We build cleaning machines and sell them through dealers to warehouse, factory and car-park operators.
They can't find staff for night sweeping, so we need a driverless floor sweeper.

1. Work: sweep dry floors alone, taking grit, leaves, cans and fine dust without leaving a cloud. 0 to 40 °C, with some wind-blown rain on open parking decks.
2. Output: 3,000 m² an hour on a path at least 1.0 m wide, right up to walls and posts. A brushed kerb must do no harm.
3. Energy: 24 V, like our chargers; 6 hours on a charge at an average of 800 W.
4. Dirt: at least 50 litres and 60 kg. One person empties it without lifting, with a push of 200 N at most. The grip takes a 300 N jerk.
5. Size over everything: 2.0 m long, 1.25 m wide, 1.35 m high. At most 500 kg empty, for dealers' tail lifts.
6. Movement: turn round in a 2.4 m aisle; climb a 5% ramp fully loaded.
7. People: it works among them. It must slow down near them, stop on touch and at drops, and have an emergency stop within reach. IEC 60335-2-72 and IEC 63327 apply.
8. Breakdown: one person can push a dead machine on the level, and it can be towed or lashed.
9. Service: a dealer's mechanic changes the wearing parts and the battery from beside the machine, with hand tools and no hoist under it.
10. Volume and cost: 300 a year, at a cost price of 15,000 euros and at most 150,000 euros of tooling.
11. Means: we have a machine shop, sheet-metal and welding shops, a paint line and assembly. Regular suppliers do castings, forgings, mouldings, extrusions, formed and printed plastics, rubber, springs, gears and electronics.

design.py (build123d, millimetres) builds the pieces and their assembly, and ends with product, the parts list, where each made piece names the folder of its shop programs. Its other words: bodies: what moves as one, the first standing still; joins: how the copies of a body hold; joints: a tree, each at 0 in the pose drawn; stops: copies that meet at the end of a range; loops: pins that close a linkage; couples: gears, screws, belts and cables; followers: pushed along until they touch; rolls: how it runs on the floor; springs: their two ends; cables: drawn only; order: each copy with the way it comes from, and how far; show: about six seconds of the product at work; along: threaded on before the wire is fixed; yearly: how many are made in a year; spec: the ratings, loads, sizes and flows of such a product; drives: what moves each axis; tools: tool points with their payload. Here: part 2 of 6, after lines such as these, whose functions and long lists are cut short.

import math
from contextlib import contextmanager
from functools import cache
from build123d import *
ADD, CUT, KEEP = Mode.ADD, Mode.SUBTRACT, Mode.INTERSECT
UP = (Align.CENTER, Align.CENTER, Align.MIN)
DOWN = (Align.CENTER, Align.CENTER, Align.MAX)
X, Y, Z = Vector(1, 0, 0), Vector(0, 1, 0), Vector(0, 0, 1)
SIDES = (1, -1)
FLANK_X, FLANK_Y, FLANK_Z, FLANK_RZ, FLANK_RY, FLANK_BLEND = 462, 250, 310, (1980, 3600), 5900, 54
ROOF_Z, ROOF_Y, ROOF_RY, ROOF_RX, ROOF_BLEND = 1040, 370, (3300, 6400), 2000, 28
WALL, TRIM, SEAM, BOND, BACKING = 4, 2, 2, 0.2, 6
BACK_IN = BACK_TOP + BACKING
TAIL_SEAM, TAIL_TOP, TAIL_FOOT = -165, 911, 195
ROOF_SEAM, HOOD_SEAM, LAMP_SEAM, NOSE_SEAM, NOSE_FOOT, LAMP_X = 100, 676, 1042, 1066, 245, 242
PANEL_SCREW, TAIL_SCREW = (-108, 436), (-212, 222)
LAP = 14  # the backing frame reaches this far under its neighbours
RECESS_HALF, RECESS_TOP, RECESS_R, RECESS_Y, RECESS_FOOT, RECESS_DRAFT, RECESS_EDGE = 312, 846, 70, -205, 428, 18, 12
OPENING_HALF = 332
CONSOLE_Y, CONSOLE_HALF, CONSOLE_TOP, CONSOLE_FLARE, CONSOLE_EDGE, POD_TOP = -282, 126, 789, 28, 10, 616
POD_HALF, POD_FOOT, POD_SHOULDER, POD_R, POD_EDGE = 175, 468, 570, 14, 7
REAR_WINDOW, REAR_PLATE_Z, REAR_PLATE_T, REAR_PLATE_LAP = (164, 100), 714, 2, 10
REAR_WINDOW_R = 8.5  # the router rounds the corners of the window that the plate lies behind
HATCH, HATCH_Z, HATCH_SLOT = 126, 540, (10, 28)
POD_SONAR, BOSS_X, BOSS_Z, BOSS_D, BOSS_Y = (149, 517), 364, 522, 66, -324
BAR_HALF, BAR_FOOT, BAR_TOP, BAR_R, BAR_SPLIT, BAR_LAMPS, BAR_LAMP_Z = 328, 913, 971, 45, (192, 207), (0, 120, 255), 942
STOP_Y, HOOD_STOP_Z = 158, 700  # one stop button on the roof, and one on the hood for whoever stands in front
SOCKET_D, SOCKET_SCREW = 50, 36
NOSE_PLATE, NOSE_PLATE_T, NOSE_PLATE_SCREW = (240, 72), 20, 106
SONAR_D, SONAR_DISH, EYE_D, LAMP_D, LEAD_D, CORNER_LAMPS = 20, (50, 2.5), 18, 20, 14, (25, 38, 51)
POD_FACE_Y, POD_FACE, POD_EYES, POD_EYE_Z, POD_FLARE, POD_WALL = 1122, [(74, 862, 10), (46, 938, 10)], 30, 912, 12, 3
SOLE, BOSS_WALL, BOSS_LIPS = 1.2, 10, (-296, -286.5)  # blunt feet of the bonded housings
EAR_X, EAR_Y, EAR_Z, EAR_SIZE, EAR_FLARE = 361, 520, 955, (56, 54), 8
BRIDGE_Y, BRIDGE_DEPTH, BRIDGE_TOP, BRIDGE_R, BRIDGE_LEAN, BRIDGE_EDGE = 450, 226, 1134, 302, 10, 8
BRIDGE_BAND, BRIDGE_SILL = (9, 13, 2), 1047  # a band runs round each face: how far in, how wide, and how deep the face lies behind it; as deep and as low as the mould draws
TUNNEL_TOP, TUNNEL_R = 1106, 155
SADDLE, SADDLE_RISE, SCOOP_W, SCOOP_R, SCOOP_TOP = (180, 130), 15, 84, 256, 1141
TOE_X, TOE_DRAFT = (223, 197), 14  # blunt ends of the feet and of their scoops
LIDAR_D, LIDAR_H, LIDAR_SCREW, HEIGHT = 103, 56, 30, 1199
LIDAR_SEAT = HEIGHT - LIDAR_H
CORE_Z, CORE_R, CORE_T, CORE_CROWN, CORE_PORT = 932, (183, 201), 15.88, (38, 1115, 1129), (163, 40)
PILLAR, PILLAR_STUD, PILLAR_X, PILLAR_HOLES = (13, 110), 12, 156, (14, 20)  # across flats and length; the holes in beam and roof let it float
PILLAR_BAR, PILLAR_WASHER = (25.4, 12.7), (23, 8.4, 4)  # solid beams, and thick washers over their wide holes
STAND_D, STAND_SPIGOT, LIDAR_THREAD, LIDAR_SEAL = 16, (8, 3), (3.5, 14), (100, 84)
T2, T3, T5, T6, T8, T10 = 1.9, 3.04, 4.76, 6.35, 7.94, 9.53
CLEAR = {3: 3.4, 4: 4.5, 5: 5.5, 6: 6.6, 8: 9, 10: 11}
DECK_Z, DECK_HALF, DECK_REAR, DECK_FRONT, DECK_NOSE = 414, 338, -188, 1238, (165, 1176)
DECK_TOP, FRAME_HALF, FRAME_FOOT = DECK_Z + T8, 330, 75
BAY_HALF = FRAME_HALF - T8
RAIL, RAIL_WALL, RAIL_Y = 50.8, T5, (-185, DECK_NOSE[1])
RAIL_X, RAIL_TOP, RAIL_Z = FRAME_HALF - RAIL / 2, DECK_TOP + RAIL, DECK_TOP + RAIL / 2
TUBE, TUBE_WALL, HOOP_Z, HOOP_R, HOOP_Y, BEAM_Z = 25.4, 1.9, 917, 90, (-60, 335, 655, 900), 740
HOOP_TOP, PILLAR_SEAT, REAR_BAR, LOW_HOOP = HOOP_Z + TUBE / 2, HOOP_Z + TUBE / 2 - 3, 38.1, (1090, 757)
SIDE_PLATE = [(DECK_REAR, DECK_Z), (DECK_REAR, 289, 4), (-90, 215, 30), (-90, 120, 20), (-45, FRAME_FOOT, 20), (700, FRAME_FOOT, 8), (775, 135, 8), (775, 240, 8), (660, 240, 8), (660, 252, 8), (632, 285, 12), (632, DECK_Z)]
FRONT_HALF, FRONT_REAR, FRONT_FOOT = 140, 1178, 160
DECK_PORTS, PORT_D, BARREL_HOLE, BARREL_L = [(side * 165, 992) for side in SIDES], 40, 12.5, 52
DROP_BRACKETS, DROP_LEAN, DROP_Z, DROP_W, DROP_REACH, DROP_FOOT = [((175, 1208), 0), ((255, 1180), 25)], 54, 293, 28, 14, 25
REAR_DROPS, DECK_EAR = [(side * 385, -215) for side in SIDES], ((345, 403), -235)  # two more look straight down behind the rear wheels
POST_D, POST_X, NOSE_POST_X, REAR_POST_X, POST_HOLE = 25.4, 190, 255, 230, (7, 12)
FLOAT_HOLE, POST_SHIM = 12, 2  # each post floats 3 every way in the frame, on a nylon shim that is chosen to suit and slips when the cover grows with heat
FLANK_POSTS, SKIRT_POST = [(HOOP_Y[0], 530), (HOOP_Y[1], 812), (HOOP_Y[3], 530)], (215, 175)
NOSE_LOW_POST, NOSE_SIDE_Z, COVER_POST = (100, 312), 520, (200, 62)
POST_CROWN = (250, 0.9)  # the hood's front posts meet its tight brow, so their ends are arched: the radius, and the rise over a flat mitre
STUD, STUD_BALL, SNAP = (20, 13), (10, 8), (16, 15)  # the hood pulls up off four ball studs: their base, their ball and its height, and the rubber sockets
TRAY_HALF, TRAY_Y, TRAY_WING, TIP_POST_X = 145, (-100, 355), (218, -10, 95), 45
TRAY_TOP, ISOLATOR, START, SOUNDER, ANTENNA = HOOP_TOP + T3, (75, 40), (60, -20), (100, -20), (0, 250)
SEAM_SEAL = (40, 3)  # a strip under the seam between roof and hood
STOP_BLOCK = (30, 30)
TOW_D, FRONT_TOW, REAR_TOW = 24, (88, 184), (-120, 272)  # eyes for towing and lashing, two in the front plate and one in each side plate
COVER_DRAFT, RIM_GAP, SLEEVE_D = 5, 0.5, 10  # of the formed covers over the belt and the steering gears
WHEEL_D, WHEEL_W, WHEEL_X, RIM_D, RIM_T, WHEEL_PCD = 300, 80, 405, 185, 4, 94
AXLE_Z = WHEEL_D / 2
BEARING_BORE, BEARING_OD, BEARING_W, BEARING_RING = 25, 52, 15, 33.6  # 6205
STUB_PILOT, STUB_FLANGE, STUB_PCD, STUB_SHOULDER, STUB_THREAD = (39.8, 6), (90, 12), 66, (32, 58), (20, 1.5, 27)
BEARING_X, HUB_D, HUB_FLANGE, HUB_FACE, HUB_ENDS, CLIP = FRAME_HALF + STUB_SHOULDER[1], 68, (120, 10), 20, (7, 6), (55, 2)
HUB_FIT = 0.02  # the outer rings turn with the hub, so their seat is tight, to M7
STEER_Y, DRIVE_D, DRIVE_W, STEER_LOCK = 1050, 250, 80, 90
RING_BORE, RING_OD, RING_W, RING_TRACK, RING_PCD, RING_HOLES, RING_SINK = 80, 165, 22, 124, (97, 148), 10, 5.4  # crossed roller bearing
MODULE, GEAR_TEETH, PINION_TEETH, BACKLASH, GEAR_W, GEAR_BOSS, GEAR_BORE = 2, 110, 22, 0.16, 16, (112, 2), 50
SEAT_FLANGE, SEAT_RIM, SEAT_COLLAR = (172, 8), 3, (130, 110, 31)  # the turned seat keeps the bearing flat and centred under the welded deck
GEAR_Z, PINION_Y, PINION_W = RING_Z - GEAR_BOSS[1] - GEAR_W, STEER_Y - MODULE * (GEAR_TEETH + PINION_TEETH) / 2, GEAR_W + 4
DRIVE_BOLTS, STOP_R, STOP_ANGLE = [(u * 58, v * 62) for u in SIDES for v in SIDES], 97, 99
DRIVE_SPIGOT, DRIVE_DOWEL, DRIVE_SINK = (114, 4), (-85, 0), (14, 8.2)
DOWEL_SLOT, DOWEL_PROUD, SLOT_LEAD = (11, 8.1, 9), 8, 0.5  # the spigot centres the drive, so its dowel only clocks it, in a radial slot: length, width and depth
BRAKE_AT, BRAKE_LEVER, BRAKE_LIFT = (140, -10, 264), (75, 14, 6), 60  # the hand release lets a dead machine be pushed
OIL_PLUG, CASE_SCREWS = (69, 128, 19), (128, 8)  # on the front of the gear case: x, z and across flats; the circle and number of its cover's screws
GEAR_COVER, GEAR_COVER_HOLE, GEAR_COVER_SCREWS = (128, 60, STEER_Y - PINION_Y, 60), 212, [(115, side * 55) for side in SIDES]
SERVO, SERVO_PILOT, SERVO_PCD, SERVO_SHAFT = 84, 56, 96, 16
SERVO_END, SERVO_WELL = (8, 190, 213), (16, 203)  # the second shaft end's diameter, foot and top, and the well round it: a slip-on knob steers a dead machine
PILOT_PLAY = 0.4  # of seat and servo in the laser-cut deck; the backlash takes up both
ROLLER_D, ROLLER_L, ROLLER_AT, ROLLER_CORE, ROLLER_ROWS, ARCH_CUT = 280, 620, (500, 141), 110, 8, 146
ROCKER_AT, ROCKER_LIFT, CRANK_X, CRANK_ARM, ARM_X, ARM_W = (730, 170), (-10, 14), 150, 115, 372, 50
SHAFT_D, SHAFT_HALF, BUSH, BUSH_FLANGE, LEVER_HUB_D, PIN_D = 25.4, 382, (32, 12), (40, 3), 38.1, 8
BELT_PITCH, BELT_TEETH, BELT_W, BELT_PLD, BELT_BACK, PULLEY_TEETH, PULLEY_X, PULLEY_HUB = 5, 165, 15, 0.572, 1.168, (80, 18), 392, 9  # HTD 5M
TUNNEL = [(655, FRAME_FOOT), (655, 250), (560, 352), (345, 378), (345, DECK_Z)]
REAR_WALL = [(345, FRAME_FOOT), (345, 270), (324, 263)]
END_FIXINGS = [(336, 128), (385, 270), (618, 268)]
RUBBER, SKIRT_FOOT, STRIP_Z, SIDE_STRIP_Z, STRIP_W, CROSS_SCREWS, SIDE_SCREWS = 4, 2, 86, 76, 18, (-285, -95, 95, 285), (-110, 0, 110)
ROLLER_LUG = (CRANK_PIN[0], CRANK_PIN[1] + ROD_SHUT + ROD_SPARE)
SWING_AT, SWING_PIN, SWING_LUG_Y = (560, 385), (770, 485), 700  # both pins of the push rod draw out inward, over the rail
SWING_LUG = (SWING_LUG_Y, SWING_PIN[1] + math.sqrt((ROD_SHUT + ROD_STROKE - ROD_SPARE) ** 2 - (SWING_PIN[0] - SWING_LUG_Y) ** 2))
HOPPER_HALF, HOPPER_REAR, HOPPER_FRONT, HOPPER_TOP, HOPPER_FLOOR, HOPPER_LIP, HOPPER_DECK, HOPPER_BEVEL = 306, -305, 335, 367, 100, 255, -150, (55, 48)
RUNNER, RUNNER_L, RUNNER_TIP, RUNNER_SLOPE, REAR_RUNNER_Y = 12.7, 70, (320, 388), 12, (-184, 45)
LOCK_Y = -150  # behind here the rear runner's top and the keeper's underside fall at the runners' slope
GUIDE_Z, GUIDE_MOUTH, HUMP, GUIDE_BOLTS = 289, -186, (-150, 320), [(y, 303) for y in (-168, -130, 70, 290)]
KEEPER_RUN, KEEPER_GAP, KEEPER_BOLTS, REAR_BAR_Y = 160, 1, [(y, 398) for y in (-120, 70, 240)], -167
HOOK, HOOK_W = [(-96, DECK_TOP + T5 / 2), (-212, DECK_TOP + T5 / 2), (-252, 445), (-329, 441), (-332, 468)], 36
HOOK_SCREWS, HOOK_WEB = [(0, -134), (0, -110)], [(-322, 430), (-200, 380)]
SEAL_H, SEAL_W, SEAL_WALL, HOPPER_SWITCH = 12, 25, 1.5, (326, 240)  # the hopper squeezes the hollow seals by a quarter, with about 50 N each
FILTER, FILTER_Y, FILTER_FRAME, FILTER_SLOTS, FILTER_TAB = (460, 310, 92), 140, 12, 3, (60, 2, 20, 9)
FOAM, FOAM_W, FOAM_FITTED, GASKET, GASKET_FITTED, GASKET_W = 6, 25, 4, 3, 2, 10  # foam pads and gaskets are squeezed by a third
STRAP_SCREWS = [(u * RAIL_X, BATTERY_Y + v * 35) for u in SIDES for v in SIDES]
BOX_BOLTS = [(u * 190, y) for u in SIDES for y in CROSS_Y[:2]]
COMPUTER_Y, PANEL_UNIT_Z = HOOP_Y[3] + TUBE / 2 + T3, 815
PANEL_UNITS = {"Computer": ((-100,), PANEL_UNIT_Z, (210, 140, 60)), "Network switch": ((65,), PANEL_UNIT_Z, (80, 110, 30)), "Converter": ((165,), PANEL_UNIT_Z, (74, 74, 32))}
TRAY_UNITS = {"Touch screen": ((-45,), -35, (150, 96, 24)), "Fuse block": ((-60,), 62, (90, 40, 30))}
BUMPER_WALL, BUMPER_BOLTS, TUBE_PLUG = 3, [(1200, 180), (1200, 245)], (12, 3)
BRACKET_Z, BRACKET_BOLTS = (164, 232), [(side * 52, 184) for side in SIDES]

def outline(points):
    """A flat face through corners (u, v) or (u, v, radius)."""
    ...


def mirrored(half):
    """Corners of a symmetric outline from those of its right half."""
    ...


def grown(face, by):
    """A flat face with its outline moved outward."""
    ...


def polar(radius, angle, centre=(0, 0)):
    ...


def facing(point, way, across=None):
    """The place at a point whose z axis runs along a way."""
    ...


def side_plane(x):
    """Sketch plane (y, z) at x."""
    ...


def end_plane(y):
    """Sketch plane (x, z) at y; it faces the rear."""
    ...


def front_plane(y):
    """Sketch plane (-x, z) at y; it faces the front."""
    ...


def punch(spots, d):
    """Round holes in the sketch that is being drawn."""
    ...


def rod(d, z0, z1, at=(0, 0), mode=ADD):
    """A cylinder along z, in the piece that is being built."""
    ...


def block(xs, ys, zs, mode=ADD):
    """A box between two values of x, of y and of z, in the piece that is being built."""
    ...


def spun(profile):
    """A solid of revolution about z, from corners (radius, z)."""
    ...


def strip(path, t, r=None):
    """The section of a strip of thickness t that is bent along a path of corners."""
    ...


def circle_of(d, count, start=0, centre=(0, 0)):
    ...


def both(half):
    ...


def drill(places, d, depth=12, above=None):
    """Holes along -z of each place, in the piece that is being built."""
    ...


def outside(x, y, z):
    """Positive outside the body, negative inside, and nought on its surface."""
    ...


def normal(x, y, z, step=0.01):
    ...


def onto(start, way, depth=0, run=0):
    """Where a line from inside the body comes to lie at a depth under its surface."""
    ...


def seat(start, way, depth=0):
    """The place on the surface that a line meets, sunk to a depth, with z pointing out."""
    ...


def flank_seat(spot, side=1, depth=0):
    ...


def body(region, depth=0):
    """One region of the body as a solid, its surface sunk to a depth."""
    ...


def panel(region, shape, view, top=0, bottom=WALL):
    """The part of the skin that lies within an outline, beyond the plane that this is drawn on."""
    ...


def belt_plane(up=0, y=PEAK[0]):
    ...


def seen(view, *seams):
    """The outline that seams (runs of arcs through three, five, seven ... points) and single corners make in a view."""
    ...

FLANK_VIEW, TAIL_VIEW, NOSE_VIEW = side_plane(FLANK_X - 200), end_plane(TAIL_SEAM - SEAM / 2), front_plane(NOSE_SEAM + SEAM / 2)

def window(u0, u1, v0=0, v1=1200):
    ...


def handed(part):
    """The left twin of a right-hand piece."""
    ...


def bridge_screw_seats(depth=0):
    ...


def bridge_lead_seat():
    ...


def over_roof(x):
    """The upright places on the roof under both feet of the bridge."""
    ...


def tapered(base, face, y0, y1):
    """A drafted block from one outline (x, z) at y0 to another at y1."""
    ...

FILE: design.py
def console(corners, depth, edge):
    """A block that stands on the floor of the rear recess, its surface sunk to a depth. corners(out) draws it; out(k) is how far a wall with k times the usual draft stands out."""
    slope, reach = CONSOLE_FLARE / (RECESS_Y - CONSOLE_Y), RECESS_Y - CONSOLE_Y + 2 * WALL
    base, face = (corners(lambda k=1: k * slope * run - depth * math.hypot(1, k * slope)) for run in (depth + reach, depth))
    with BuildPart() as block:
        add(tapered(base, face, CONSOLE_Y + depth + reach, CONSOLE_Y + depth))
        fillet(block.faces().sort_by(Axis.Y)[0].edges(), edge - depth)
    return block.part


@cache
def tail_form(depth):
    """The tail with its recess and console, its surface sunk to a depth."""
    slope = math.tan(math.radians(RECESS_DRAFT))
    floor, reach, more = RECESS_Y + depth, 140, depth * (math.hypot(1, slope) - slope)
    rims = [mirrored([(RECESS_HALF + m, -200), (RECESS_HALF + m, RECESS_TOP + m, RECESS_R + m)]) for m in (more, more + reach * slope)]
    with BuildPart() as form:
        add(body("tail", depth))
        add(tapered(*rims, floor, floor - reach), mode=CUT)
        lip = [e for e in form.edges(Select.NEW) if outside(*(e @ 0.5)) > -2 * WALL]
        fillet(lip, RECESS_EDGE - depth)
        add(console(lambda out: mirrored([(CONSOLE_HALF + out(), POD_TOP + 3 * SEAM - out(1 / 8), POD_R - depth), (CONSOLE_HALF + out(), CONSOLE_TOP + out(), POD_R + out())]), depth, CONSOLE_EDGE))
    return form.part


def socket_seats(depth=0):
    return [facing((side * SOCKET_SCREW, RECESS_Y - depth, HATCH_Z), -Y) for side in SIDES]


def boss_seats(y=BOSS_Y):
    return [facing((side * BOSS_X, y, BOSS_Z), -Y) for side in SIDES]


def pod_sonar_seats(y=CONSOLE_Y):
    return [facing((side * POD_SONAR[0], y, POD_SONAR[1]), -Y) for side in SIDES]


def make_rear_shell():
    with BuildPart() as shell:
        with BuildSketch(TAIL_VIEW):
            add(window(-600, 600, TAIL_FOOT + SEAM / 2, TAIL_TOP - SEAM / 2))
            add(outline(mirrored([(OPENING_HALF, 0), (OPENING_HALF, RECESS_FOOT, 10)])), mode=CUT)
            with Locations((0, HATCH_Z)):
                Circle(SOCKET_D / 2, mode=CUT)
            with Locations((0, REAR_PLATE_Z)):
                RectangleRounded(*REAR_WINDOW, REAR_WINDOW_R, mode=CUT)
        extrude(amount=200)
        add(tail_form(0), mode=KEEP)
        add(tail_form(WALL), mode=CUT)
        drill([flank_seat(TAIL_SCREW, side) for side in SIDES], CLEAR[5])
        drill([seat((side * (BOSS_X + 4), 0, BOSS_Z), -Y) for side in SIDES], LEAD_D)
        drill(pod_sonar_seats(RECESS_Y), LEAD_D)
        drill(socket_seats(), CLEAR[4])
    return shell.part


def pod_form(depth):
    return console(lambda out: mirrored([(POD_HALF + out(), POD_FOOT - out(), POD_R + out()), (POD_HALF + out(), POD_SHOULDER + out(0.6), POD_R - depth),
                                         (CONSOLE_HALF + out(), POD_SHOULDER + out(0.6), POD_R + depth), (CONSOLE_HALF + out(), POD_TOP - 2 * SEAM + out(1 / 8), POD_R - depth)]), depth, POD_EDGE)


def make_rear_pod():
    with BuildPart() as pod:
        add(pod_form(0))
        add(pod_form(WALL), mode=CUT)
        split(bisect_by=end_plane(RECESS_Y - BOND))
        with BuildSketch(end_plane(CONSOLE_Y + WALL)):
            with Locations((0, HATCH_Z)):
                RectangleRounded(HATCH + SEAM * 1.5, HATCH + SEAM * 1.5, 5)
        extrude(amount=WALL, mode=CUT)
        drill(pod_sonar_seats(), SONAR_D, WALL)
    return pod.part


def make_hatch():
    with BuildPart() as hatch:
        with BuildSketch():
            RectangleRounded(HATCH, HATCH, 4)
            with Locations((0, HATCH_SLOT[1] - HATCH / 2)):
                RectangleRounded(*HATCH_SLOT, 2, mode=CUT)
        extrude(amount=WALL)
    return hatch.part


def make_rear_plate():
    with BuildPart() as plate:
        with BuildSketch():
            RectangleRounded(*(side + 2 * REAR_PLATE_LAP for side in REAR_WINDOW), 3)
        extrude(amount=REAR_PLATE_T)
    return plate.part


def make_nose_plate():
    with BuildPart() as plate:
        with BuildSketch():
            RectangleRounded(*NOSE_PLATE, 10)
        extrude(amount=NOSE_PLATE_T)
        drill([Pos(side * NOSE_PLATE_SCREW, 0, 0) for side in SIDES], CLEAR[4], NOSE_PLATE_T)
    return plate.part


def pod_eye_seats():
    return [facing((side * POD_EYES, POD_FACE_Y, POD_EYE_Z), Y) for side in SIDES]


def flared_cup(face, view, length, flare):
    """A printed housing: a flat face on the view's plane, and walls that spread behind it."""
    with BuildPart() as cup:
        for sunk, mode in ((0, ADD), (POD_WALL, CUT)):
            for back in (sunk, length):
                with BuildSketch(view.offset(-back)):
                    add(grown(face, back * math.tan(math.radians(flare)) - sunk) if back else face)
            loft(ruled=True, mode=mode)
            if mode == ADD:
                fillet(cup.faces().sort_by(Axis(view.origin, view.z_dir))[-1].edges(), POD_WALL)
    return cup.part


def footed(cup, cover, way):
    """A housing cut to the cover that it is bonded on; a sole takes the place of a feather edge."""
    way = Vector(way).normalized()
    raised = Pos(way * (BOND + SOLE)) * cover
    with BuildPart() as housing:
        add(cup)
        add(raised, mode=CUT)
    sole, = (f for f in housing.faces() if all(raised.distance_to(e @ 0.5) < 0.01 for e in f.edges()))
    return Solid(Shell([f for f in (*housing.faces(), *Solid.extrude(sole, way * -SOLE).faces()) if not f.is_same(sole)]))


def make_camera_pod():
    with BuildPart() as pod:
        add(footed(flared_cup(outline(mirrored(POD_FACE)), front_plane(POD_FACE_Y), 130, POD_FLARE), body("front"), (0, 1, 1)))
        drill(pod_eye_seats(), EYE_D, POD_WALL)
    return pod.part


def ear_eye_seats():
    return [facing((side * EAR_X, EAR_Y, EAR_Z), X * side) for side in SIDES]


@cache
def make_right_ear():
    wide, high = EAR_SIZE
    face = outline(mirrored([(wide / 2 - 6, -high / 2, 20), (wide / 2, high / 2, 7)]))
    with BuildPart() as ear:
        add(footed(flared_cup(face, side_plane(EAR_X).shift_origin((EAR_X, EAR_Y, EAR_Z)), 100, EAR_FLARE), body("top"), (3, 0, 4)))
        drill(ear_eye_seats()[:1], EYE_D, POD_WALL)
    return ear.part


def make_left_ear():
    return handed(make_right_ear())


@cache
def make_right_boss():
    with BuildPart() as boss:
        with Locations(boss_seats()[0]):
            Cylinder(BOSS_D / 2, 80, align=DOWN)
            with Locations((0, 0, -POD_WALL)):
                Cylinder(BOSS_D / 2 - BOSS_WALL, 80, align=DOWN, mode=CUT)
        add(Pos(-BOND / 2, -BOND, 0) * tail_form(0), mode=CUT)
        for x, y in zip((BOSS_X - 10, BOSS_X + BOSS_D), BOSS_LIPS):
            with Locations((x, y, BOSS_Z)):
                Box(2 * BOSS_D, BOSS_D, 2 * BOSS_D, align=(Align.MAX, Align.MIN, Align.CENTER), mode=CUT)
        drill(boss_seats()[:1], SONAR_D, POD_WALL)
    return boss.part


def make_left_boss():
    return handed(make_right_boss())


def tunnel_bore(more):
    """The passage under the bridge."""
    return Pos(0, BRIDGE_Y, TUNNEL_TOP - TUNNEL_R) * Rot(90, 0, 0) * Solid.make_cylinder(TUNNEL_R + more, 2 * BRIDGE_DEPTH, Plane.XY.offset(-BRIDGE_DEPTH))


@cache
def bridge_arch(depth):
    """The bridge as a solid whose feet run on into the roof, its surface sunk to a depth."""
    foot, axis_z, lean = BAR_TOP, BRIDGE_TOP - BRIDGE_R, math.tan(math.radians(BRIDGE_LEAN))
    ends = [(BRIDGE_DEPTH / 2 - depth - (z - ROOF_Z) * lean, z) for z in (foot, HEIGHT)]
    with BuildPart() as saddle:
        for z, spread in ((BRIDGE_TOP - 30, 30), (BRIDGE_TOP + 30, -30)):
            with BuildSketch(Plane.XY.offset(z)):
                with Locations((0, BRIDGE_Y)):
                    RectangleRounded(SADDLE[0] - 2 * depth + spread * 0.6, SADDLE[1] - 2 * depth + spread, 20 - depth + spread * 0.3)
        loft(ruled=True)
        with Locations(facing((0, BRIDGE_Y, axis_z), Y, X)):
            Cylinder(BRIDGE_R + SADDLE_RISE - depth, BRIDGE_DEPTH, mode=KEEP)
        split(bisect_by=Plane.XY.offset(LIDAR_SEAT - GASKET_FITTED - depth), keep=Keep.BOTTOM)
    floor, half = SCOOP_R - depth, SCOOP_W / 2 + depth * 0.5
    scoops = spun([(floor, -half), (floor + 40, -half - 28), (floor + 40, half + 28), (floor, half)])
    with BuildPart() as bridge:
        with Locations(facing((0, BRIDGE_Y, axis_z), Y, X)):
            Cylinder(BRIDGE_R - depth, 2 * BRIDGE_DEPTH)
        add(tunnel_bore(depth), mode=CUT)
        with BuildSketch(Plane.YZ):
            with Locations((BRIDGE_Y, 0)):
                add(outline(mirrored(ends)))
        extrude(amount=BRIDGE_R, both=True, mode=KEEP)
        fillet([e for e in bridge.edges() if e.geom_type != GeomType.LINE], BRIDGE_EDGE - depth)
        add(facing((0, BRIDGE_Y, SCOOP_TOP - SCOOP_R), Y, Z) * scoops, mode=CUT)
        for x, wide in zip(TOE_X, (2 * BRIDGE_DEPTH, SCOOP_W - 12)):
            with BuildSketch(Plane.XY.offset(ROOF_Z - 30)):
                with Locations(*((side * (x + 40), BRIDGE_Y) for side in SIDES)):
                    RectangleRounded(80 + 2 * depth, wide + 2 * depth, 8 + depth)
            extrude(amount=56, taper=-TOE_DRAFT, mode=CUT)
        add(saddle.part)
        add(tunnel_bore(depth), mode=CUT)
    return bridge.part


@cache
def bridge_form(depth):
    with BuildPart() as bridge:
        add(bridge_arch(depth))
        add(Pos(0, 0, BOND + depth) * body("top"), mode=CUT)
    return bridge.part


def sink_faces(depth):
    """Sinks both faces of the bridge inside their bands, in the piece that is being built."""
    (edge, wide, sunk), lean, axis_z = BRIDGE_BAND, math.tan(math.radians(BRIDGE_LEAN)), BRIDGE_TOP - BRIDGE_R
    inner, sill = ((run - axis_z) * math.hypot(1, lean) for run in (BRIDGE_TOP - edge - wide, BRIDGE_SILL))
    dish = Solid.make_cone(inner, inner + 2 * wide, 2 * sunk).split(Plane((depth / 4 - sill - 2 * sunk, 0, 0), z_dir=(-1, 0, 2)))
    for end in SIDES:
        add(facing((0, BRIDGE_Y + end * (BRIDGE_DEPTH / 2 - depth - (axis_z - ROOF_Z) * lean), axis_z), (0, end, lean), (0, end * lean, -1)) * Pos(0, 0, -sunk) * dish, mode=CUT)


@cache
def banded(form):
    with BuildPart() as bridge:
        add(form(0))
        sink_faces(0)
    return bridge.part


def make_bridge():
    with BuildPart() as hollow:  # the melt rounds the corners of the feet and the foot of the saddle
        add(bridge_form(WALL))
        fillet([e for f in hollow.faces().filter_by(GeomType.BSPLINE) if f.normal_at().Z < -0.9 for e in f.edges()], 1.5)
        crest = Axis((0, 0, BRIDGE_TOP - BRIDGE_R), Y)
        fillet([e for e in hollow.edges() if abs(e.center().X) < SADDLE[0] / 2 + 15 and abs(e.center().Y - BRIDGE_Y) < SADDLE[1] / 2 + 15
                and all(abs(((e @ k) - crest.position).cross(Y).length - BRIDGE_R + WALL) < 0.01 for k in (0, 0.5, 1))], WALL)
        sink_faces(WALL)
    with BuildPart() as bridge:
        add(banded(bridge_form))
        add(hollow.part, mode=CUT)
        drill(bridge_screw_seats(), 6, 2, 8)
        drill([bridge_lead_seat()], LEAD_D, 2, 8)
        drill(over_roof(CORE_PORT[0]), CORE_PORT[1], 4, 8)
        drill(upward(LIDAR_SPOTS, LIDAR_SEAT - GASKET_FITTED), STAND_D + 2, WALL + 1)
        drill(upward(LIDAR_SPOTS, TUNNEL_TOP), 10, 6, 4)
        drill([Pos(0, BRIDGE_Y + LIDAR_SCREW, LIDAR_SEAT - GASKET_FITTED)], LEAD_D, WALL + 1)
    return bridge.part


LIDAR_SPOTS, CORE_FOOT = [(side * LIDAR_SCREW, BRIDGE_Y) for side in SIDES], PILLAR_SEAT + PILLAR_WASHER[2] + PILLAR[1]


def core_blank():
    """An arc of one radius, so that it threads into the bridge through a foot; its crown has a flat above and below."""
    half, low, high = CORE_CROWN
    with BuildPart() as blank:
        with BuildSketch(end_plane(BRIDGE_Y)):
            with Locations((0, CORE_Z)):
                Circle(CORE_R[1])
                Circle(CORE_R[0], mode=CUT)
            add(window(*both(BRIDGE_R), CORE_FOOT, high), mode=KEEP)
            add(window(*both(half), CORE_FOOT, low), mode=CUT)
        extrude(amount=CORE_T / 2, both=True)
    return blank.part


def make_bridge_core():
    with BuildPart() as core:
        add(core_blank())
        drill(upward(LIDAR_SPOTS, CORE_CROWN[2]), CLEAR[5], 20)
        r, deep = STAND_SPIGOT[0] / 2, STAND_SPIGOT[1] + 1
        with Locations(*upward(LIDAR_SPOTS, CORE_CROWN[2])):  # the stands' seats end in the drill's point
            add(spun([(0, -deep - 0.6 * r), (r, -deep), (r, 1), (0, 1)]), mode=CUT)
        drill([Pos(side * PILLAR_X, BRIDGE_Y, CORE_FOOT) for side in SIDES], 8, 1, 30)
    return core.part


def stand_profile():
    """A spacer with a dowel at each end; z = 0 bears on the core."""
    (d, long), r, high = STAND_SPIGOT, STAND_D / 2, LIDAR_SEAT - CORE_CROWN[2]
    lower = [(d / 2 - 0.32, -long), (d / 2 - 0.02, 0.3 - long), (d / 2 - 0.02, 0), (r - 0.3, 0), (r, 0.3)]
    return lower + [(u, high - z) for u, z in lower[::-1]]


def make_lidar_stand():
    with BuildPart() as stand:
        add(turned(stand_profile()))
        drill([Pos()], CLEAR[5], 30)
    return stand.part


def make_pillar():
    flats, long = PILLAR
    with BuildPart() as pillar:
        hexagon(flats, 0, long)
        rod(8, long, long + PILLAR_STUD)
        rod(8, 0, 16, mode=CUT)
    return pillar.part


@cache
def post(region, depth, foot, way):
    """Length, mitre and place of a post that runs from the frame to the inside of a cover."""
    way, foot = Vector(way), Vector(foot) + Vector(way) * POST_SHIM
    if not region:
        return round(foot.Y - RECESS_Y - depth - BOND / 2, 1), 0, Plane(foot, z_dir=way).location
    out = Vector(*normal(*onto(foot, way, depth)))
    ring = Plane(foot, z_dir=way, x_dir=way * out.dot(way) - out)
    mitre = round(out.get_angle(way), 1)
    runs = [(onto(ring.from_local_coords((u, v, 0)), way, depth) - foot).dot(way) - u * math.tan(math.radians(mitre)) for u, v in circle_of(POST_D, 8)]
    return round(min(runs) - BOND / 2, 1), mitre, ring.location


LEG_X = RAIL_X + TUBE / 2
# Posts that carry the covers: region, depth, foot on the right-hand side, way
POSTS = {"Top cover post": ("top", WALL, (POST_X, HOOP_Y[0], HOOP_TOP), (0, 0, 1)),
         "Top cover front post": ("top", WALL, (*COVER_POST, TRAY_TOP), (0, 0, 1)),
         "Roof tip post": ("top", WALL, (TIP_POST_X, STOP_Y, TRAY_TOP), (0, 0, 1)),
         "Roof rear post": ("top", WALL, (POST_X, HOOP_Y[1], HOOP_TOP), (0, 0, 1)),
         "Roof front post": ("top", WALL, (POST_X, HOOP_Y[2], HOOP_TOP), (0, 0, 1)),
         "Hood post": ("front", WALL, (POST_X, HOOP_Y[3], HOOP_TOP + STUD[1]), (0, 0, 1)),
         "Hood front post": ("front", WALL, (POST_X, LOW_HOOP[0], LOW_HOOP[1] + TUBE / 2 + STUD[1]), (0, 0, 1)),
         "Nose post": ("front", WALL, (NOSE_POST_X, RAIL_Y[1], RAIL_Z), (0, 1, 0)),
         "Nose low post": ("front", WALL, (NOSE_LOW_POST[0], DECK_FRONT, NOSE_LOW_POST[1]), (0, 1, 0)),
         "Nose side post": ("front", WALL, (LEG_X, LOW_HOOP[0], NOSE_SIDE_Z), (1, 0, 0)),
         "Rear shell post": (None, WALL, (REAR_POST_X, HOOP_Y[0] - TUBE / 2, BEAM_Z), (0, -1, 0)),
         **{f"Side {name} post": ("flank", BACK_IN, (LEG_X, *spot), (1, 0, 0)) for name, spot in zip(("rear", "top", "front"), FLANK_POSTS)},
         "Side low post": ("flank", BACK_IN, (FRAME_HALF, *SKIRT_POST), (1, 0, 0))}


def post_places(name):
    region, depth, foot, way = POSTS[name]
    return [post(region, depth, (side * foot[0], *foot[1:]), (side * way[0], *way[1:]))[2] for side in SIDES]


def post_hole(name):
    """Diameter and depth of the hole for a post's insert or snap socket."""
    return SNAP if "Hood" in name else POST_HOLE


def make_post(name):
    (length, mitre, _), (d, deep) = post(*POSTS[name]), post_hole(name)
    with BuildPart() as bar:
        rod(POST_D, 0, length + POST_D)
        split(bisect_by=Plane((0, 0, length), z_dir=Z.rotate(Axis.Y, -mitre)), keep=Keep.BOTTOM)
        rod(d, 0, deep, mode=CUT)
    return bar.part


def make_hood_front_post():
    (length, mitre, _), (radius, rise) = post(*POSTS["Hood front post"]), POST_CROWN
    with BuildPart() as bar:
        rod(POST_D, 0, length + POST_D)
        with BuildSketch(Plane.XZ):
            with Locations(polar(-radius, 90 + mitre, (0, length + rise))):
                Circle(radius)
        extrude(amount=POST_D, both=True, mode=KEEP)
        rod(SNAP[0], 0, SNAP[1], mode=CUT)
    return bar.part


def make_ball_stud():
    (d, high), (ball, up) = STUD, STUD_BALL
    with BuildPart() as stud:
        rod(d, 0, high)
        rod(ball - 3, high, high + up)
        with Locations((0, 0, high + up)):
            Sphere(ball / 2)
        block(both(d / 2 - 1.5), both(d), (0, 2 * high + up), KEEP)
        rod(6, 0, high - 1.5, mode=CUT)
    return stud.part


def make_snap_socket():
    (d, deep), (ball, up) = SNAP, STUD_BALL
    with BuildPart() as socket:
        add(turned([(d / 2 - 0.02, 0), (d / 2 - 0.02, deep)], [(ball / 2 + 1, 0), (ball / 2 - 0.7, 3), (ball / 2 - 0.7, up), (0, up), (0, deep)]))
        with Locations((0, 0, up)):
            Sphere(ball / 2 + 0.02, mode=CUT)
    return socket.part


def make_seam_seal():
    """It sticks to the roof, and the hood's edge lies on it; it is notched round the roof's posts."""
    wide, thick = SEAM_SEAL
    with BuildPart() as seal:
        add(panel("top", window(-FLANK_X, FLANK_X, HOOD_SEAM - wide / 2, HOOD_SEAM + wide / 2), Plane.XY.offset(BEAM_Z), WALL, WALL + thick))
        split(bisect_by=belt_plane(LAP + 2 * WALL))
        drill(post_places("Roof front post"), POST_D + 4, 0, 200)
    return seal.part


# ======== Chassis

RING_SCREWS = [circle_of(d, RING_HOLES, 0, (0, STEER_Y)) for d in RING_PCD]
STEER_SWITCHES = [polar(STOP_R, 90 + side * STEER_LOCK, (0, STEER_Y)) for side in SIDES]
SERVO_SCREWS = circle_of(SERVO_PCD, 4, 45, (0, PINION_Y))
STUB_BOLTS = circle_of(STUB_PCD, 4, 45, (0, AXLE_Z))
RUNNER_FRAME = Pos(0, *RUNNER_TIP) * Rot(RUNNER_SLOPE, 0, 0)


def by_runner(run, up):
    """The spot (y, z) that lies so far along the front runners from their tips, and so far above their tops."""
    return tuple((RUNNER_FRAME * Pos(0, run, up)).position)[1:]


def by_hump(y):
    """The spot at y on the slope that the rear runners slide down."""
    return y, HUMP[1] + (y - HUMP[0]) * math.tan(math.radians(RUNNER_SLOPE))


def by_lock(y, up=0):
    """The spot at y that lies so far above the sloping tops of the rear runners' tails."""
    return y, HOPPER_TOP + up + (y - LOCK_Y) * math.tan(math.radians(RUNNER_SLOPE))


def make_deck():
    (inner, outer), rear = DECK_EAR
    ear = [(inner, DECK_REAR, 4), (inner, rear, 8), (outer, rear, 8), (outer, DECK_REAR - 8, 8)]
    with BuildPart() as deck:
        with BuildSketch(Plane.XY.offset(DECK_Z)):
            add(outline(mirrored([*ear, (DECK_HALF, DECK_REAR + 30, 10), (DECK_HALF, DECK_NOSE[1], 10), (DECK_NOSE[0], DECK_FRONT, 10)])))
            with Locations((0, FILTER_Y)):
                with GridLocations((FILTER[0] - 2 * FILTER_FRAME) / FILTER_SLOTS, 0, FILTER_SLOTS, 1):
                    RectangleRounded((FILTER[0] - 2 * FILTER_FRAME) / FILTER_SLOTS - 16, FILTER[1] - 3 * FILTER_FRAME, 10, mode=CUT)
            punch([(0, STEER_Y)], SEAT_COLLAR[0] + PILOT_PLAY)
            punch([(0, PINION_Y)], SERVO_PILOT + PILOT_PLAY)
            punch(DECK_PORTS, PORT_D)
            punch(RING_SCREWS[1], 5)
            punch(SERVO_SCREWS + [(v, STEER_Y - u) for u, v in GEAR_COVER_SCREWS], 6)
            punch(STEER_SWITCHES + REAR_DROPS, BARREL_HOLE)
            punch(HOOK_SCREWS, CLEAR[8])
        extrude(amount=T8)
    return deck.part

def make_side_plate():
    with BuildPart() as plate:
        with BuildSketch(Plane.YZ):
            add(outline(SIDE_PLATE))
            punch([(ROLLER_AT[0], AXLE_Z)], 2 * ARCH_CUT)
            punch([(0, AXLE_Z)], STUB_PILOT[0] + 0.2)
            punch([ROCKER_AT, SWING_AT], BUSH[0])
            punch(STUB_BOLTS, CLEAR[10])
            punch(GUIDE_BOLTS + KEEPER_BOLTS, CLEAR[6])
            punch([SKIRT_POST], FLOAT_HOLE)
            punch([REAR_TOW], TOW_D)
            punch(END_FIXINGS, 6)
            punch([HOPPER_SWITCH], BARREL_HOLE)
        extrude(amount=T8 / 2, both=True)
    return plate.part


def make_stop_block():
    """Two end the steering's travel."""
    with BuildPart() as stop:
        block(both(STOP_BLOCK[0] / 2), both(T8 / 2), (0, STOP_BLOCK[1]))
    return stop.part


DROP_FRAME = Pos(0, 0, DROP_Z) * Rot(DROP_LEAN, 0, 0) * Pos(0, -DROP_REACH - 6, 0)


def drop_places():
    return [Pos(side * x, y, 0) * Rot(0, 0, -side * turn) for (x, y), turn in DROP_BRACKETS for side in SIDES]


def make_drop_bracket():
    """Its foot is welded flat under the deck."""
    top = DECK_Z - T3 / 2
    with BuildPart() as bracket:
        with BuildSketch(Plane.YZ):
            add(strip([(-DROP_FOOT, top), (0, top), (0, DROP_Z), tuple((DROP_FRAME * Pos(0, -DROP_REACH, 0)).position)[1:]], T3))
        extrude(amount=DROP_W / 2, both=True)
        drill([DROP_FRAME], BARREL_HOLE, T3)
    return bracket.part


def box_tube(side, wall, length, posts=(), taps=()):
    """A sawn square tube along x about its middle; the holes for posts go through both walls."""
    with BuildPart() as tube:
        with BuildSketch(Plane.YZ):
            RectangleRounded(side, side, 1.5 * wall)
            RectangleRounded(side - 2 * wall, side - 2 * wall, 0.5 * wall, mode=CUT)
        extrude(amount=length / 2, both=True)
        if posts:
            drill(posts, FLOAT_HOLE, side)
        if taps:
            drill(taps, 6, 0, side)
    return tube.part


def make_rail():
    return box_tube(RAIL, RAIL_WALL, RAIL_Y[1] - RAIL_Y[0], taps=[Pos(y - sum(RAIL_Y) / 2, 0, 0) for _, y in STRAP_SCREWS[:2]])


def make_cross_tube():
    return box_tube(RAIL, T6, 2 * RAIL_X - RAIL, taps=[Pos(side * BOX_BOLTS[0][0], 0, 0) for side in SIDES])


def make_nose_tube():
    return box_tube(RAIL, RAIL_WALL, 2 * RAIL_X - RAIL, [facing((side * NOSE_POST_X, 0, 0), Y) for side in SIDES])


def make_rear_beam():
    return box_tube(TUBE, TUBE_WALL, 2 * RAIL_X - TUBE, [facing((side * REAR_POST_X, 0, 0), -Y) for side in SIDES])


def make_pillar_beam():
    """Two join the middle hoops, and carry the roof lidar's pillars; z = 0 is its top."""
    wide, thick = PILLAR_BAR
    with BuildPart() as beam:
        block(both((HOOP_Y[2] - HOOP_Y[1] - TUBE) / 2), both(wide / 2), (-thick, 0))
        drill([Pos(BRIDGE_Y - sum(HOOP_Y[1:3]) / 2, 0, 0)], PILLAR_HOLES[0], thick + 1)
    return beam.part


def make_rear_bar():
    return box_tube(REAR_BAR, TUBE_WALL, 2 * BAY_HALF)


def hoop(top, flank_posts):
    with BuildPart() as arch:
        with BuildLine(Plane.XZ):
            FilletPolyline((RAIL_X, RAIL_TOP), (RAIL_X, top), (-RAIL_X, top), (-RAIL_X, RAIL_TOP), radius=HOOP_R)
        with BuildSketch(Plane((RAIL_X, 0, RAIL_TOP))):
            RectangleRounded(TUBE, TUBE, 1.5 * TUBE_WALL)
            RectangleRounded(TUBE - 2 * TUBE_WALL, TUBE - 2 * TUBE_WALL, 0.5 * TUBE_WALL, mode=CUT)
        sweep()
        drill([Pos(side * POST_X, 0, top) for side in SIDES], FLOAT_HOLE, TUBE)
        drill([facing((side * RAIL_X, 0, z), X * side) for side in SIDES for z in flank_posts], FLOAT_HOLE, TUBE)
    return arch.part


def make_hoop():
    return hoop(HOOP_Z, sorted({z for _, z in FLANK_POSTS}))


def make_low_hoop():
    return hoop(LOW_HOOP[1], [NOSE_SIDE_Z])


def make_front_plate():
    x, y = FRONT_HALF - T6 / 2, DECK_FRONT - T6 / 2
    with BuildPart() as plate:
        with BuildSketch(Plane.XY.offset(FRONT_FOOT)):
            add(strip([(x, FRONT_REAR), (x, y), (-x, y), (-x, FRONT_REAR)], T6))
        extrude(amount=DECK_Z - FRONT_FOOT)
        drill([facing((side * x, *spot), X) for side in SIDES for spot in BUMPER_BOLTS], CLEAR[10], T6)
        drill([facing((u, y, v), Y) for u, v in BRACKET_BOLTS], CLEAR[8], T6)
        drill([facing((side * NOSE_LOW_POST[0], y, NOSE_LOW_POST[1]), Y) for side in SIDES], FLOAT_HOLE, T6)
        drill([facing((side * FRONT_TOW[0], y, FRONT_TOW[1]), Y) for side in SIDES], TOW_D, T6)
    return plate.part


def tunnel_wall(path):
    with BuildPart() as wall:
        with BuildSketch(Plane.YZ):
            add(strip(path, T2))
        extrude(amount=BAY_HALF, both=True)
        drill([facing((x, path[0][0], STRIP_Z), Y) for x in CROSS_SCREWS], CLEAR[4], T2)
    return wall.part


def make_tunnel():
    return tunnel_wall(TUNNEL)


def make_rear_wall():
    return tunnel_wall(REAR_WALL)


def make_roller_lug():
    y, z = ROLLER_LUG
    with BuildPart() as lug:
        with BuildSketch(Plane.YZ):
            add(outline([(y - 30, DECK_Z), (y - 14, z - 14, 10), (y + 14, z - 14, 10), (y + 30, DECK_Z)]))
            punch([ROLLER_LUG], 8)
        extrude(amount=T6)
    return lug.part


def make_brush_lug():
    """It reaches round the outside of the push rod's eye."""
    x, y = ARM_X + T6 / 2, HOOP_Y[2] + TUBE / 2 + T6 / 2
    with BuildPart() as lug:
        with BuildSketch(Plane.XY.offset(SWING_LUG[1] - 16)):
            add(strip([(RAIL_X - TUBE / 2 + 4, y), (x, y), (x, SWING_LUG_Y + 16)], T6))
        extrude(amount=50)
        drill([facing((x, *SWING_LUG), X)], 8, T6)
    return lug.part


def make_hook():
    with BuildPart() as hook:
        with BuildSketch(Plane.YZ):
            add(strip(HOOK, T5))
        extrude(amount=HOOK_W / 2, both=True)
        drill([Pos(*spot, DECK_TOP) for spot in HOOK_SCREWS], CLEAR[8])
    return hook.part


def make_hook_web():
    """It stiffens the hook from below, and bears on the rear bar."""
    (tip, heel), bar, clear = HOOK_WEB, REAR_BAR_Y - REAR_BAR / 2, DECK_REAR - 3
    with BuildPart() as web:
        with BuildSketch(Plane.YZ):
            add(outline([(*tip, 3), (*heel, 10), (bar, heel[1]), (bar, DECK_Z - 4), (clear, DECK_Z - 4), (clear, HOOK[1][1]), *HOOK[1:3], (tip[0], HOOK[3][1])]))
            add(strip(HOOK, T5), mode=CUT)
        extrude(amount=T6 / 2, both=True)
    return web.part


def make_service_tray():
    """It carries the operator's controls, under the service lid."""
    wing, rear, front = TRAY_WING
    with BuildPart() as tray:
        with BuildSketch(Plane.XY.offset(HOOP_TOP)):
            add(outline(mirrored([(x, y, 10) for x, y in ((TRAY_HALF, TRAY_Y[0]), (TRAY_HALF, rear), (wing, rear), (wing, front), (TRAY_HALF, front), (TRAY_HALF, TRAY_Y[1]))])))
            punch([ISOLATOR, START, SOUNDER, ANTENNA], 22.5)
            punch([(0, STOP_Y)], PORT_D)
            punch([(side * x, y) for x, y in ((TIP_POST_X, STOP_Y), COVER_POST) for side in SIDES], FLOAT_HOLE)
            punch(unit_screws(TRAY_UNITS), 4)
        extrude(amount=T3)
    return tray.part


def make_computer_panel():
    """It is welded across the fourth hoop, under the hood."""
    foot = PANEL_UNIT_Z - 88
    with BuildPart() as plate:
        with BuildSketch(end_plane(COMPUTER_Y)):
            add(outline(mirrored([(RAIL_X, foot, 4), (RAIL_X, foot + 40, 4), (RAIL_X - HOOP_R, foot + 60, 10), (RAIL_X - HOOP_R, HOOP_Z, 4)])))
            punch(unit_screws(PANEL_UNITS), 4)
        extrude(amount=T3)
    return plate.part


# ======== Rear wheels

def stub_profile():
    """The stub axle from its pilot to its thread; z = 0 bears on the side plate."""
    (pilot, deep), (flange, thick), (shank, seat_z), (thread, pitch, long) = STUB_PILOT, STUB_FLANGE, STUB_SHOULDER, STUB_THREAD
    end, bore = seat_z + 2 * BEARING_W - 0.5, BEARING_BORE / 2 - 0.005
    return [(pilot / 2 - 0.5, -deep), (pilot / 2, 0.5 - deep), (pilot / 2, 0), (flange / 2 - 0.5, 0), (flange / 2, 0.5), (flange / 2, thick - 0.5), (flange / 2 - 0.5, thick), (shank / 2 + 3, thick), (shank / 2, thick + 3),
            (shank / 2, seat_z), (bore, seat_z), (bore, end - 0.5), (bore - 0.5, end), (thread / 2 - 1.1, end), (thread / 2 - 1.1, end + 2.5), (thread / 2, end + 2.5), (thread / 2, end + long - 1.2), (thread / 2 - 1.2, end + long)]


def turned(outer, inner=None):
    """A turned piece from its outside and its bore, both listed with z rising."""
    return spun([*outer, *(inner or [(0, outer[0][1]), (0, outer[-1][1])])[::-1]])


def make_stub_axle():
    with BuildPart() as axle:
        add(turned(stub_profile()))
        drill([Pos(*spot) for spot in circle_of(STUB_PCD, 4, 45)], 10, 20)
    return axle.part


def hub_profiles():
    """Outside and bore of the wheel hub; z = 0 is the inner bearing's inner face."""
    (flange, thick), low, high, r, seat_r = HUB_FLANGE, -HUB_ENDS[0], 2 * BEARING_W + HUB_ENDS[1], HUB_D / 2, (BEARING_OD - HUB_FIT) / 2
    outer = [(r - 0.5, low), (r, low + 0.5), (r, HUB_FACE - thick), (flange / 2 - 0.5, HUB_FACE - thick), (flange / 2, HUB_FACE - thick + 0.5), (flange / 2, HUB_FACE - 0.5), (flange / 2 - 0.5, HUB_FACE), (r, HUB_FACE), (r, high - 1), (r - 1, high)]
    inner = [(seat_r + 0.5, low), (seat_r, low + 0.5), (seat_r, -2.15), (CLIP[0] / 2, -2.15), (CLIP[0] / 2, 0), (seat_r, 0), (seat_r, 2 * BEARING_W), (seat_r - 3, 2 * BEARING_W), (seat_r - 3, high)]
    return outer, inner


def make_wheel_hub():
    with BuildPart() as hub:
        add(turned(*hub_profiles()))
        drill([Pos(*spot, HUB_FACE) for spot in circle_of(WHEEL_PCD, 5)], 10)
    return hub.part


def make_bearing_inner_ring():
    """With the balls' track, which keeps the outer ring."""
    r, mid = BEARING_RING / 2, BEARING_W / 2
    return turned([(r, 0), (r, mid - 4), (r + 5, mid - 2), (r + 5, mid + 2), (r, mid + 4), (r, BEARING_W)], [(BEARING_BORE / 2, 0), (BEARING_BORE / 2, BEARING_W)])


def make_bearing_outer_ring():
    r, seal, mid = BEARING_OD / 2, BEARING_RING / 2 + 0.02, BEARING_W / 2
    track = [(seal, mid - 4.02), (seal + 5, mid - 2.02), (seal + 5, mid + 2.02), (seal, mid + 4.02)]
    return turned([(r - 0.6, 0), (r, 0.6), (r, BEARING_W - 0.6), (r - 0.6, BEARING_W)], [(r - 4, 0), (r - 4, 0.5), (seal, 0.5), *track, (seal, BEARING_W - 0.5), (r - 4, BEARING_W - 0.5), (r - 4, BEARING_W)])


def make_circlip():
    with BuildPart() as clip:
        with BuildSketch():
            Circle(CLIP[0] / 2)
            punch([(1, 0)], BEARING_OD - 5)
            Rectangle(CLIP[0], 12, align=(Align.MIN, Align.CENTER), mode=CUT)
        extrude(amount=-CLIP[1])
    return clip.part


def tyre_profile(d, width, seat_r):
    r, h = d / 2, width / 2
    tread = [p for z in (-h / 3, h / 3) for p in ((r, z - 2), (r - 4, z - 1.5), (r - 4, z + 1.5), (r, z + 2))]
    return [(seat_r, 4 - h), (seat_r + 8, -h), (r, -h, 12), *tread, (r, h, 12), (r - 24, h), (r - 26, h - 1.5), (r - 28, h), (seat_r + 8, h), (seat_r, h - 4)]


def make_tyre():
    return spun(tyre_profile(WHEEL_D, WHEEL_W, RIM_D / 2))


def make_rim():
    r, h, face = RIM_D / 2, WHEEL_W / 2 - 4, BEARING_X + HUB_FACE - WHEEL_X
    with BuildPart() as rim_:
        add(spun([(r, -h), (r, h), (r - 5, h, 2), (r - 7, h - 14), (r - 14, h - 18), (r - 24, face + RIM_T, 4), (HUB_D / 2 + 0.2, face + RIM_T), (HUB_D / 2 + 0.2, face), (r - 22, face), (r - 11, h - 22), (r - 4, h - 18), (r - 4, -h)]))
        drill([Pos(*spot, face) for spot in circle_of(WHEEL_PCD, 5)], CLEAR[10])
    return rim_.part


# ======== Steering

def ring_seat_profiles():
    """Outside and bore of the bearing's seat; z = 0 lies on the deck."""
    (flange, thick), (collar, bore, high), r = SEAT_FLANGE, SEAT_COLLAR, RING_OD / 2 + 0.02
    low, neck = -thick - SEAT_RIM, collar / 2
    outer = [(flange / 2 - 0.5, low), (flange / 2, low + 0.5), (flange / 2, -0.5), (flange / 2 - 0.5, 0), (neck, 0), (neck, high - 1), (neck - 1, high)]
    inner = [(r + 0.5, low), (r, low + 0.5), (r, -thick), (RING_TRACK / 2 + 2, -thick), (RING_TRACK / 2 + 2, 1 - thick), (bore / 2, 1 - thick), (bore / 2, high - 1), (bore / 2 + 1, high)]
    return outer, inner


def make_ring_seat():
    with BuildPart() as seat_:
        add(turned(*ring_seat_profiles()))
        drill([Pos(*spot) for spot in circle_of(RING_PCD[1], RING_HOLES)], CLEAR[5])
    return seat_.part


def make_ring_outer():
    """Outer ring of the crossed roller bearing; its screws come from below."""
    r, mid = RING_TRACK / 2 + 0.25, RING_W / 2
    with BuildPart() as ring:
        add(spun([(r, 0), (RING_OD / 2 - 1, 0), (RING_OD / 2, 1), (RING_OD / 2, RING_W - 1), (RING_OD / 2 - 1, RING_W), (r, RING_W), (r, mid + 6), (r + 6, mid), (r, mid - 6)]))
        spots = [Pos(*spot) for spot in circle_of(RING_PCD[1], RING_HOLES)]
        drill(spots, CLEAR[5], RING_W)
        drill(spots, 9.5, RING_SINK)
    return ring.part


def make_ring_inner():
    """Its screws come from above, through the seat's bore."""
    r, mid = RING_TRACK / 2, RING_W / 2
    with BuildPart() as ring:
        add(spun([(RING_BORE / 2, 0), (r - 0.25, 0), (r - 0.25, mid - 6), (r, mid - 6), (r + 6, mid), (r, mid + 6), (r - 0.25, mid + 6), (r - 0.25, RING_W), (RING_BORE / 2, RING_W)]))
        spots = [Pos(*spot, RING_W) for spot in circle_of(RING_PCD[0], RING_HOLES)]
        drill(spots, CLEAR[5], RING_W)
        drill(spots, 9.5, RING_SINK)
    return ring.part


def gear_outline(teeth):
    """Involute teeth of 20 degrees, one of them on +x."""
    pitch, pressure = MODULE * teeth / 2, math.radians(20)
    base, root, tip = pitch * math.cos(pressure), pitch - 1.25 * MODULE, pitch + MODULE

    def half(r):
        roll = math.acos(min(base / r, 1))
        return math.degrees((math.pi * MODULE / 2 - BACKLASH) / (2 * pitch) + math.tan(pressure) - pressure - math.tan(roll) + roll)

    low, edges = max(base, root), []
    for middle in (360 * k / teeth for k in range(teeth)):
        for side in SIDES:
            edges.append(Edge.make_three_point_arc(*(polar(r, middle + side * half(r)) for r in (low, pitch - 0.2, tip))))
            if base > root:
                edges.append(Edge.make_line(*(polar(r, middle + side * half(base)) for r in (root, base))))
        edges.append(Edge.make_three_point_arc(*(polar(tip, middle + k * half(tip)) for k in (-1, 0, 1))))
        edges.append(Edge.make_three_point_arc(*(polar(root, middle + a) for a in (half(low), 180 / teeth, 360 / teeth - half(low)))))
    return Face(Wire(edges))


def gear_profiles():
    """A pilot above centres it in the bearing, and a spigot below centres the wheel drive."""
    r, top, pilot = MODULE * (GEAR_TEETH + 2) / 2, GEAR_W + GEAR_BOSS[1], RING_BORE / 2 - 0.03
    spigot, low = DRIVE_SPIGOT[0] / 2 - 0.03, -DRIVE_SPIGOT[1]
    outer = [(spigot - 1, low), (spigot, low + 1), (spigot, 0), (r, 0), (r, GEAR_W), (GEAR_BOSS[0] / 2, GEAR_W), (GEAR_BOSS[0] / 2, top), (pilot, top), (pilot, top + 3.5), (pilot - 0.5, top + 4)]
    return outer, [(GEAR_BORE / 2 + 1, low), (GEAR_BORE / 2, low + 1), (GEAR_BORE / 2, top + 3), (GEAR_BORE / 2 + 1, top + 4)]


def make_steering_gear():
    with BuildPart() as gear:
        with BuildSketch():
            add(gear_outline(GEAR_TEETH))
        extrude(amount=2 * GEAR_W, both=True)
        outer, inner = gear_profiles()
        add(turned([(r + (r > DRIVE_SPIGOT[0] / 2), z) for r, z in outer], inner), mode=KEEP)
        drill([Pos(*spot) for spot in circle_of(RING_PCD[0], RING_HOLES)], 5, 30)
        drill([Pos(0, STOP_R)], 8, 30)
        with BuildSketch():
            with Locations(DRIVE_DOWEL):
                SlotOverall(*DOWEL_SLOT[:2])
        extrude(amount=DOWEL_SLOT[2], mode=CUT)
        chamfer([edge for edge in gear.edges(Select.LAST) if abs(edge.center().Z) < 0.01], SLOT_LEAD)
        bolts = [Pos(*spot, GEAR_W) for spot in DRIVE_BOLTS]
        drill(bolts, CLEAR[8], GEAR_W)
        drill(bolts, *DRIVE_SINK)
    return gear.part


def keyway(bore, width, z0, z1, mode=CUT):
    """A keyway to DIN 6885 on the +x side of a bore."""
    block((0, bore / 2 + width / 2 - 0.2), both(width / 2), (z0, z1), mode)


def key_seat(d, width, z0, z1):
    """The seat for a round-ended key on the +x side of a shaft."""
    with BuildSketch(Plane((d / 2 - width / 2 - 0.5, 0, (z0 + z1) / 2), x_dir=Z, z_dir=X)) as slot:
        SlotOverall(abs(z1 - z0), width)
    return extrude(slot.sketch, amount=width, dir=X, mode=Mode.PRIVATE)


def bore_profile(d, length):
    return [(d / 2 + 0.5, 0), (d / 2, 0.5), (d / 2, length - 0.5), (d / 2 + 0.5, length)]


def make_pinion():
    with BuildPart() as pinion:
        with BuildSketch():
            add(gear_outline(PINION_TEETH))
        extrude(amount=PINION_W)
        add(turned(bore_profile(SERVO_SHAFT, PINION_W)), mode=CUT)
        keyway(SERVO_SHAFT, 5, 0, PINION_W)
    return pinion.part


def keyed_shaft(d, width, shoulder, end, tapped=False):
    """A motor's output: z = 0 is the motor's face, and the shaft points down with its key fitted."""
    with BuildPart() as shaft:
        rod(d + 4, 20, shoulder)
        rod(d - 0.02, shoulder, end)
        chamfer(shaft.edges().sort_by(Axis.Z)[0], 0.5)
        block((0, d / 2 + width / 2 - 0.5), both(width / 2 - 0.01), (shoulder - 1, end + 1))
        if tapped:
            rod(6, end, end + 14, mode=CUT)
    return shaft.part


SERVO_SHOULDER = GEAR_Z + GEAR_W + 2 - DECK_TOP


def make_servo_case():
    with BuildPart() as case:
        for side, z0, z1 in ((SERVO, 0, 10), (60, 95, 190)):
            with BuildSketch(Plane.XY.offset(z0)):
                RectangleRounded(side, side, 6)
            extrude(amount=z1 - z0)
        rod(SERVO_PILOT, 0, -5)
        rod(72, 10, 95)
        rod(52, 190, 215)
        block(both(12), (28, 42), (160, 184))
        rod(SERVO_SHAFT + 4.1, -5, 20, mode=CUT)
        rod(SERVO_WELL[0], SERVO_WELL[1], 215, mode=CUT)
        rod(SERVO_END[0] + 0.1, SERVO_END[1], SERVO_WELL[1], mode=CUT)
        drill([Pos(*spot) for spot in circle_of(SERVO_PCD, 4, 45)], CLEAR[6])
    return case.part


def make_servo_hand_end():
    """The motor's second shaft end, with a flat for the knob."""
    d, foot, top = SERVO_END
    with BuildPart() as end:
        rod(d, foot, top)
        block((d / 2 - 1, d), both(d), (SERVO_WELL[1], top + 1), CUT)
    return end.part


def make_servo_shaft():
    return keyed_shaft(SERVO_SHAFT, 5, SERVO_SHOULDER, SERVO_SHOULDER - PINION_W + 0.5, True)


def pear(big, small, run):
    """The outline that wraps two circles; the small one lies a run along +x."""
    lean = 90 - math.degrees(math.asin((big - small) / run))
    return seen(Plane.XY, [polar(big, a) for a in (lean, 180, -lean)], [polar(small, a, (run, 0)) for a in (-lean, 0, lean)])


def cover_form(big, small, run, deep, depth):
    """A drafted tray over two wheels, which runs on below z = 0; its surface is sunk to a depth."""
    below = 3 * WALL
    more = below * math.tan(math.radians(COVER_DRAFT)) - depth / math.cos(math.radians(COVER_DRAFT))
    with BuildPart() as tray:
        with BuildSketch(Plane.XY.offset(-below)):
            add(pear(big + more, small + more, run))
        extrude(amount=below + deep + WALL - depth, taper=COVER_DRAFT)
        fillet(tray.faces().sort_by(Axis.Z)[-1].edges(), 2.5 * WALL - depth)
    return tray.part


def make_gear_cover():
    deep = GEAR_COVER[-1]
    with BuildPart() as cover:
        add(cover_form(*GEAR_COVER, 0))
        add(cover_form(*GEAR_COVER, WALL), mode=CUT)
        split(bisect_by=Plane.XY.offset(RIM_GAP))
        drill([Pos(0, 0, deep)], GEAR_COVER_HOLE)
        drill([Pos(*spot, deep) for spot in GEAR_COVER_SCREWS], CLEAR[6], 1, 2 * WALL)
    return cover.part


DRIVE_MOTOR_Z, DRIVE_CASE_X, DRIVE_MOTOR_END = 196, (46, 92), 164


def make_drive_case():
    """Flange, gear case, motor and brake of the wheel drive, about the steering axis."""
    hub_z, top = DRIVE_D / 2, GEAR_Z
    with BuildPart() as case:
        rod(196, top - 12, top)
        with BuildSketch(side_plane(DRIVE_CASE_X[0])):
            add(outline(mirrored([(78, hub_z - 78, 70), (78, DRIVE_MOTOR_Z + 40, 60), (46, top - 70, 40), (46, top - 12)])))
        extrude(amount=DRIVE_CASE_X[1] - DRIVE_CASE_X[0])
        with Locations(facing((DRIVE_CASE_X[1], 0, DRIVE_MOTOR_Z), X, Y)):
            Cylinder(58, DRIVE_MOTOR_END - DRIVE_CASE_X[1], align=UP)
        drill([facing((DRIVE_MOTOR_END, *spot), X) for spot in circle_of(84, 8, 0, (0, DRIVE_MOTOR_Z))], 7, 4)
        block((100, BRAKE_AT[0]), both(26), (DRIVE_MOTOR_Z, DRIVE_MOTOR_Z + 78))
        drill([facing(BRAKE_AT, X)], 8.05, 12, 0)
        drill([facing(BRAKE_AT, X)], 12.1, 12.05, -7.95)
        with Locations(*(facing((DRIVE_CASE_X[1], *spot), X) for spot in circle_of(*CASE_SCREWS, 180 / CASE_SCREWS[1], (0, hub_z)) if spot[1] < hub_z)):
            Cylinder(5, 4, align=UP)
        with BuildSketch(end_plane(78 + 8)):
            with Locations(OIL_PLUG[:2]):
                RegularPolygon(OIL_PLUG[2] / 2, 6, major_radius=False)
        extrude(amount=8)
        drill([facing((DRIVE_CASE_X[0], 0, hub_z), X)], 40.1, 30)
        rod(DRIVE_SPIGOT[0], top - 12, top, mode=CUT)
        drill([Pos(*spot, top) for spot in DRIVE_BOLTS], 8, 13)
        drill([Pos(*DRIVE_DOWEL, top)], 8, 13)
    return case.part


def make_brake_lever():
    """Lifted past its detent, it holds the brake off and its switch cuts the drive; z = 0 lies on the case."""
    long, wide, thick = BRAKE_LEVER
    with BuildPart() as lever_:
        with BuildSketch(Plane.XY.offset(0.05)):
            with Locations((long / 2, 0)):
                SlotCenterToCenter(long, wide)
        extrude(amount=thick)
        rod(8, -8, thick)
        rod(12, -12, -8)
    return lever_.part


def make_drive_wheel():
    with BuildPart() as wheel:
        h = DRIVE_W / 2
        add(spun([(0, -h + 8), (40, -h + 8), (50, -h + 20), (80, -h + 20), *tyre_profile(DRIVE_D, DRIVE_W, 84), (20, h - 4), (20, DRIVE_CASE_X[0] + 29.5), (0, DRIVE_CASE_X[0] + 29.5)]))
    return wheel.part


# ======== Main roller

def belt_centres():
    """The distance between the pulleys that makes the belt tight."""
    big, small, distance = *(n * BELT_PITCH / (2 * math.pi) for n in PULLEY_TEETH), 300
    for _ in range(20):
        lean = math.asin((big - small) / distance)
        distance = (BELT_TEETH * BELT_PITCH - big * (math.pi + 2 * lean) - small * (math.pi - 2 * lean)) / (2 * math.cos(lean))
    return distance


BELT_CENTRES = belt_centres()
BELT_LEAN = math.asin((PULLEY_TEETH[0] - PULLEY_TEETH[1]) * BELT_PITCH / (2 * math.pi * BELT_CENTRES))
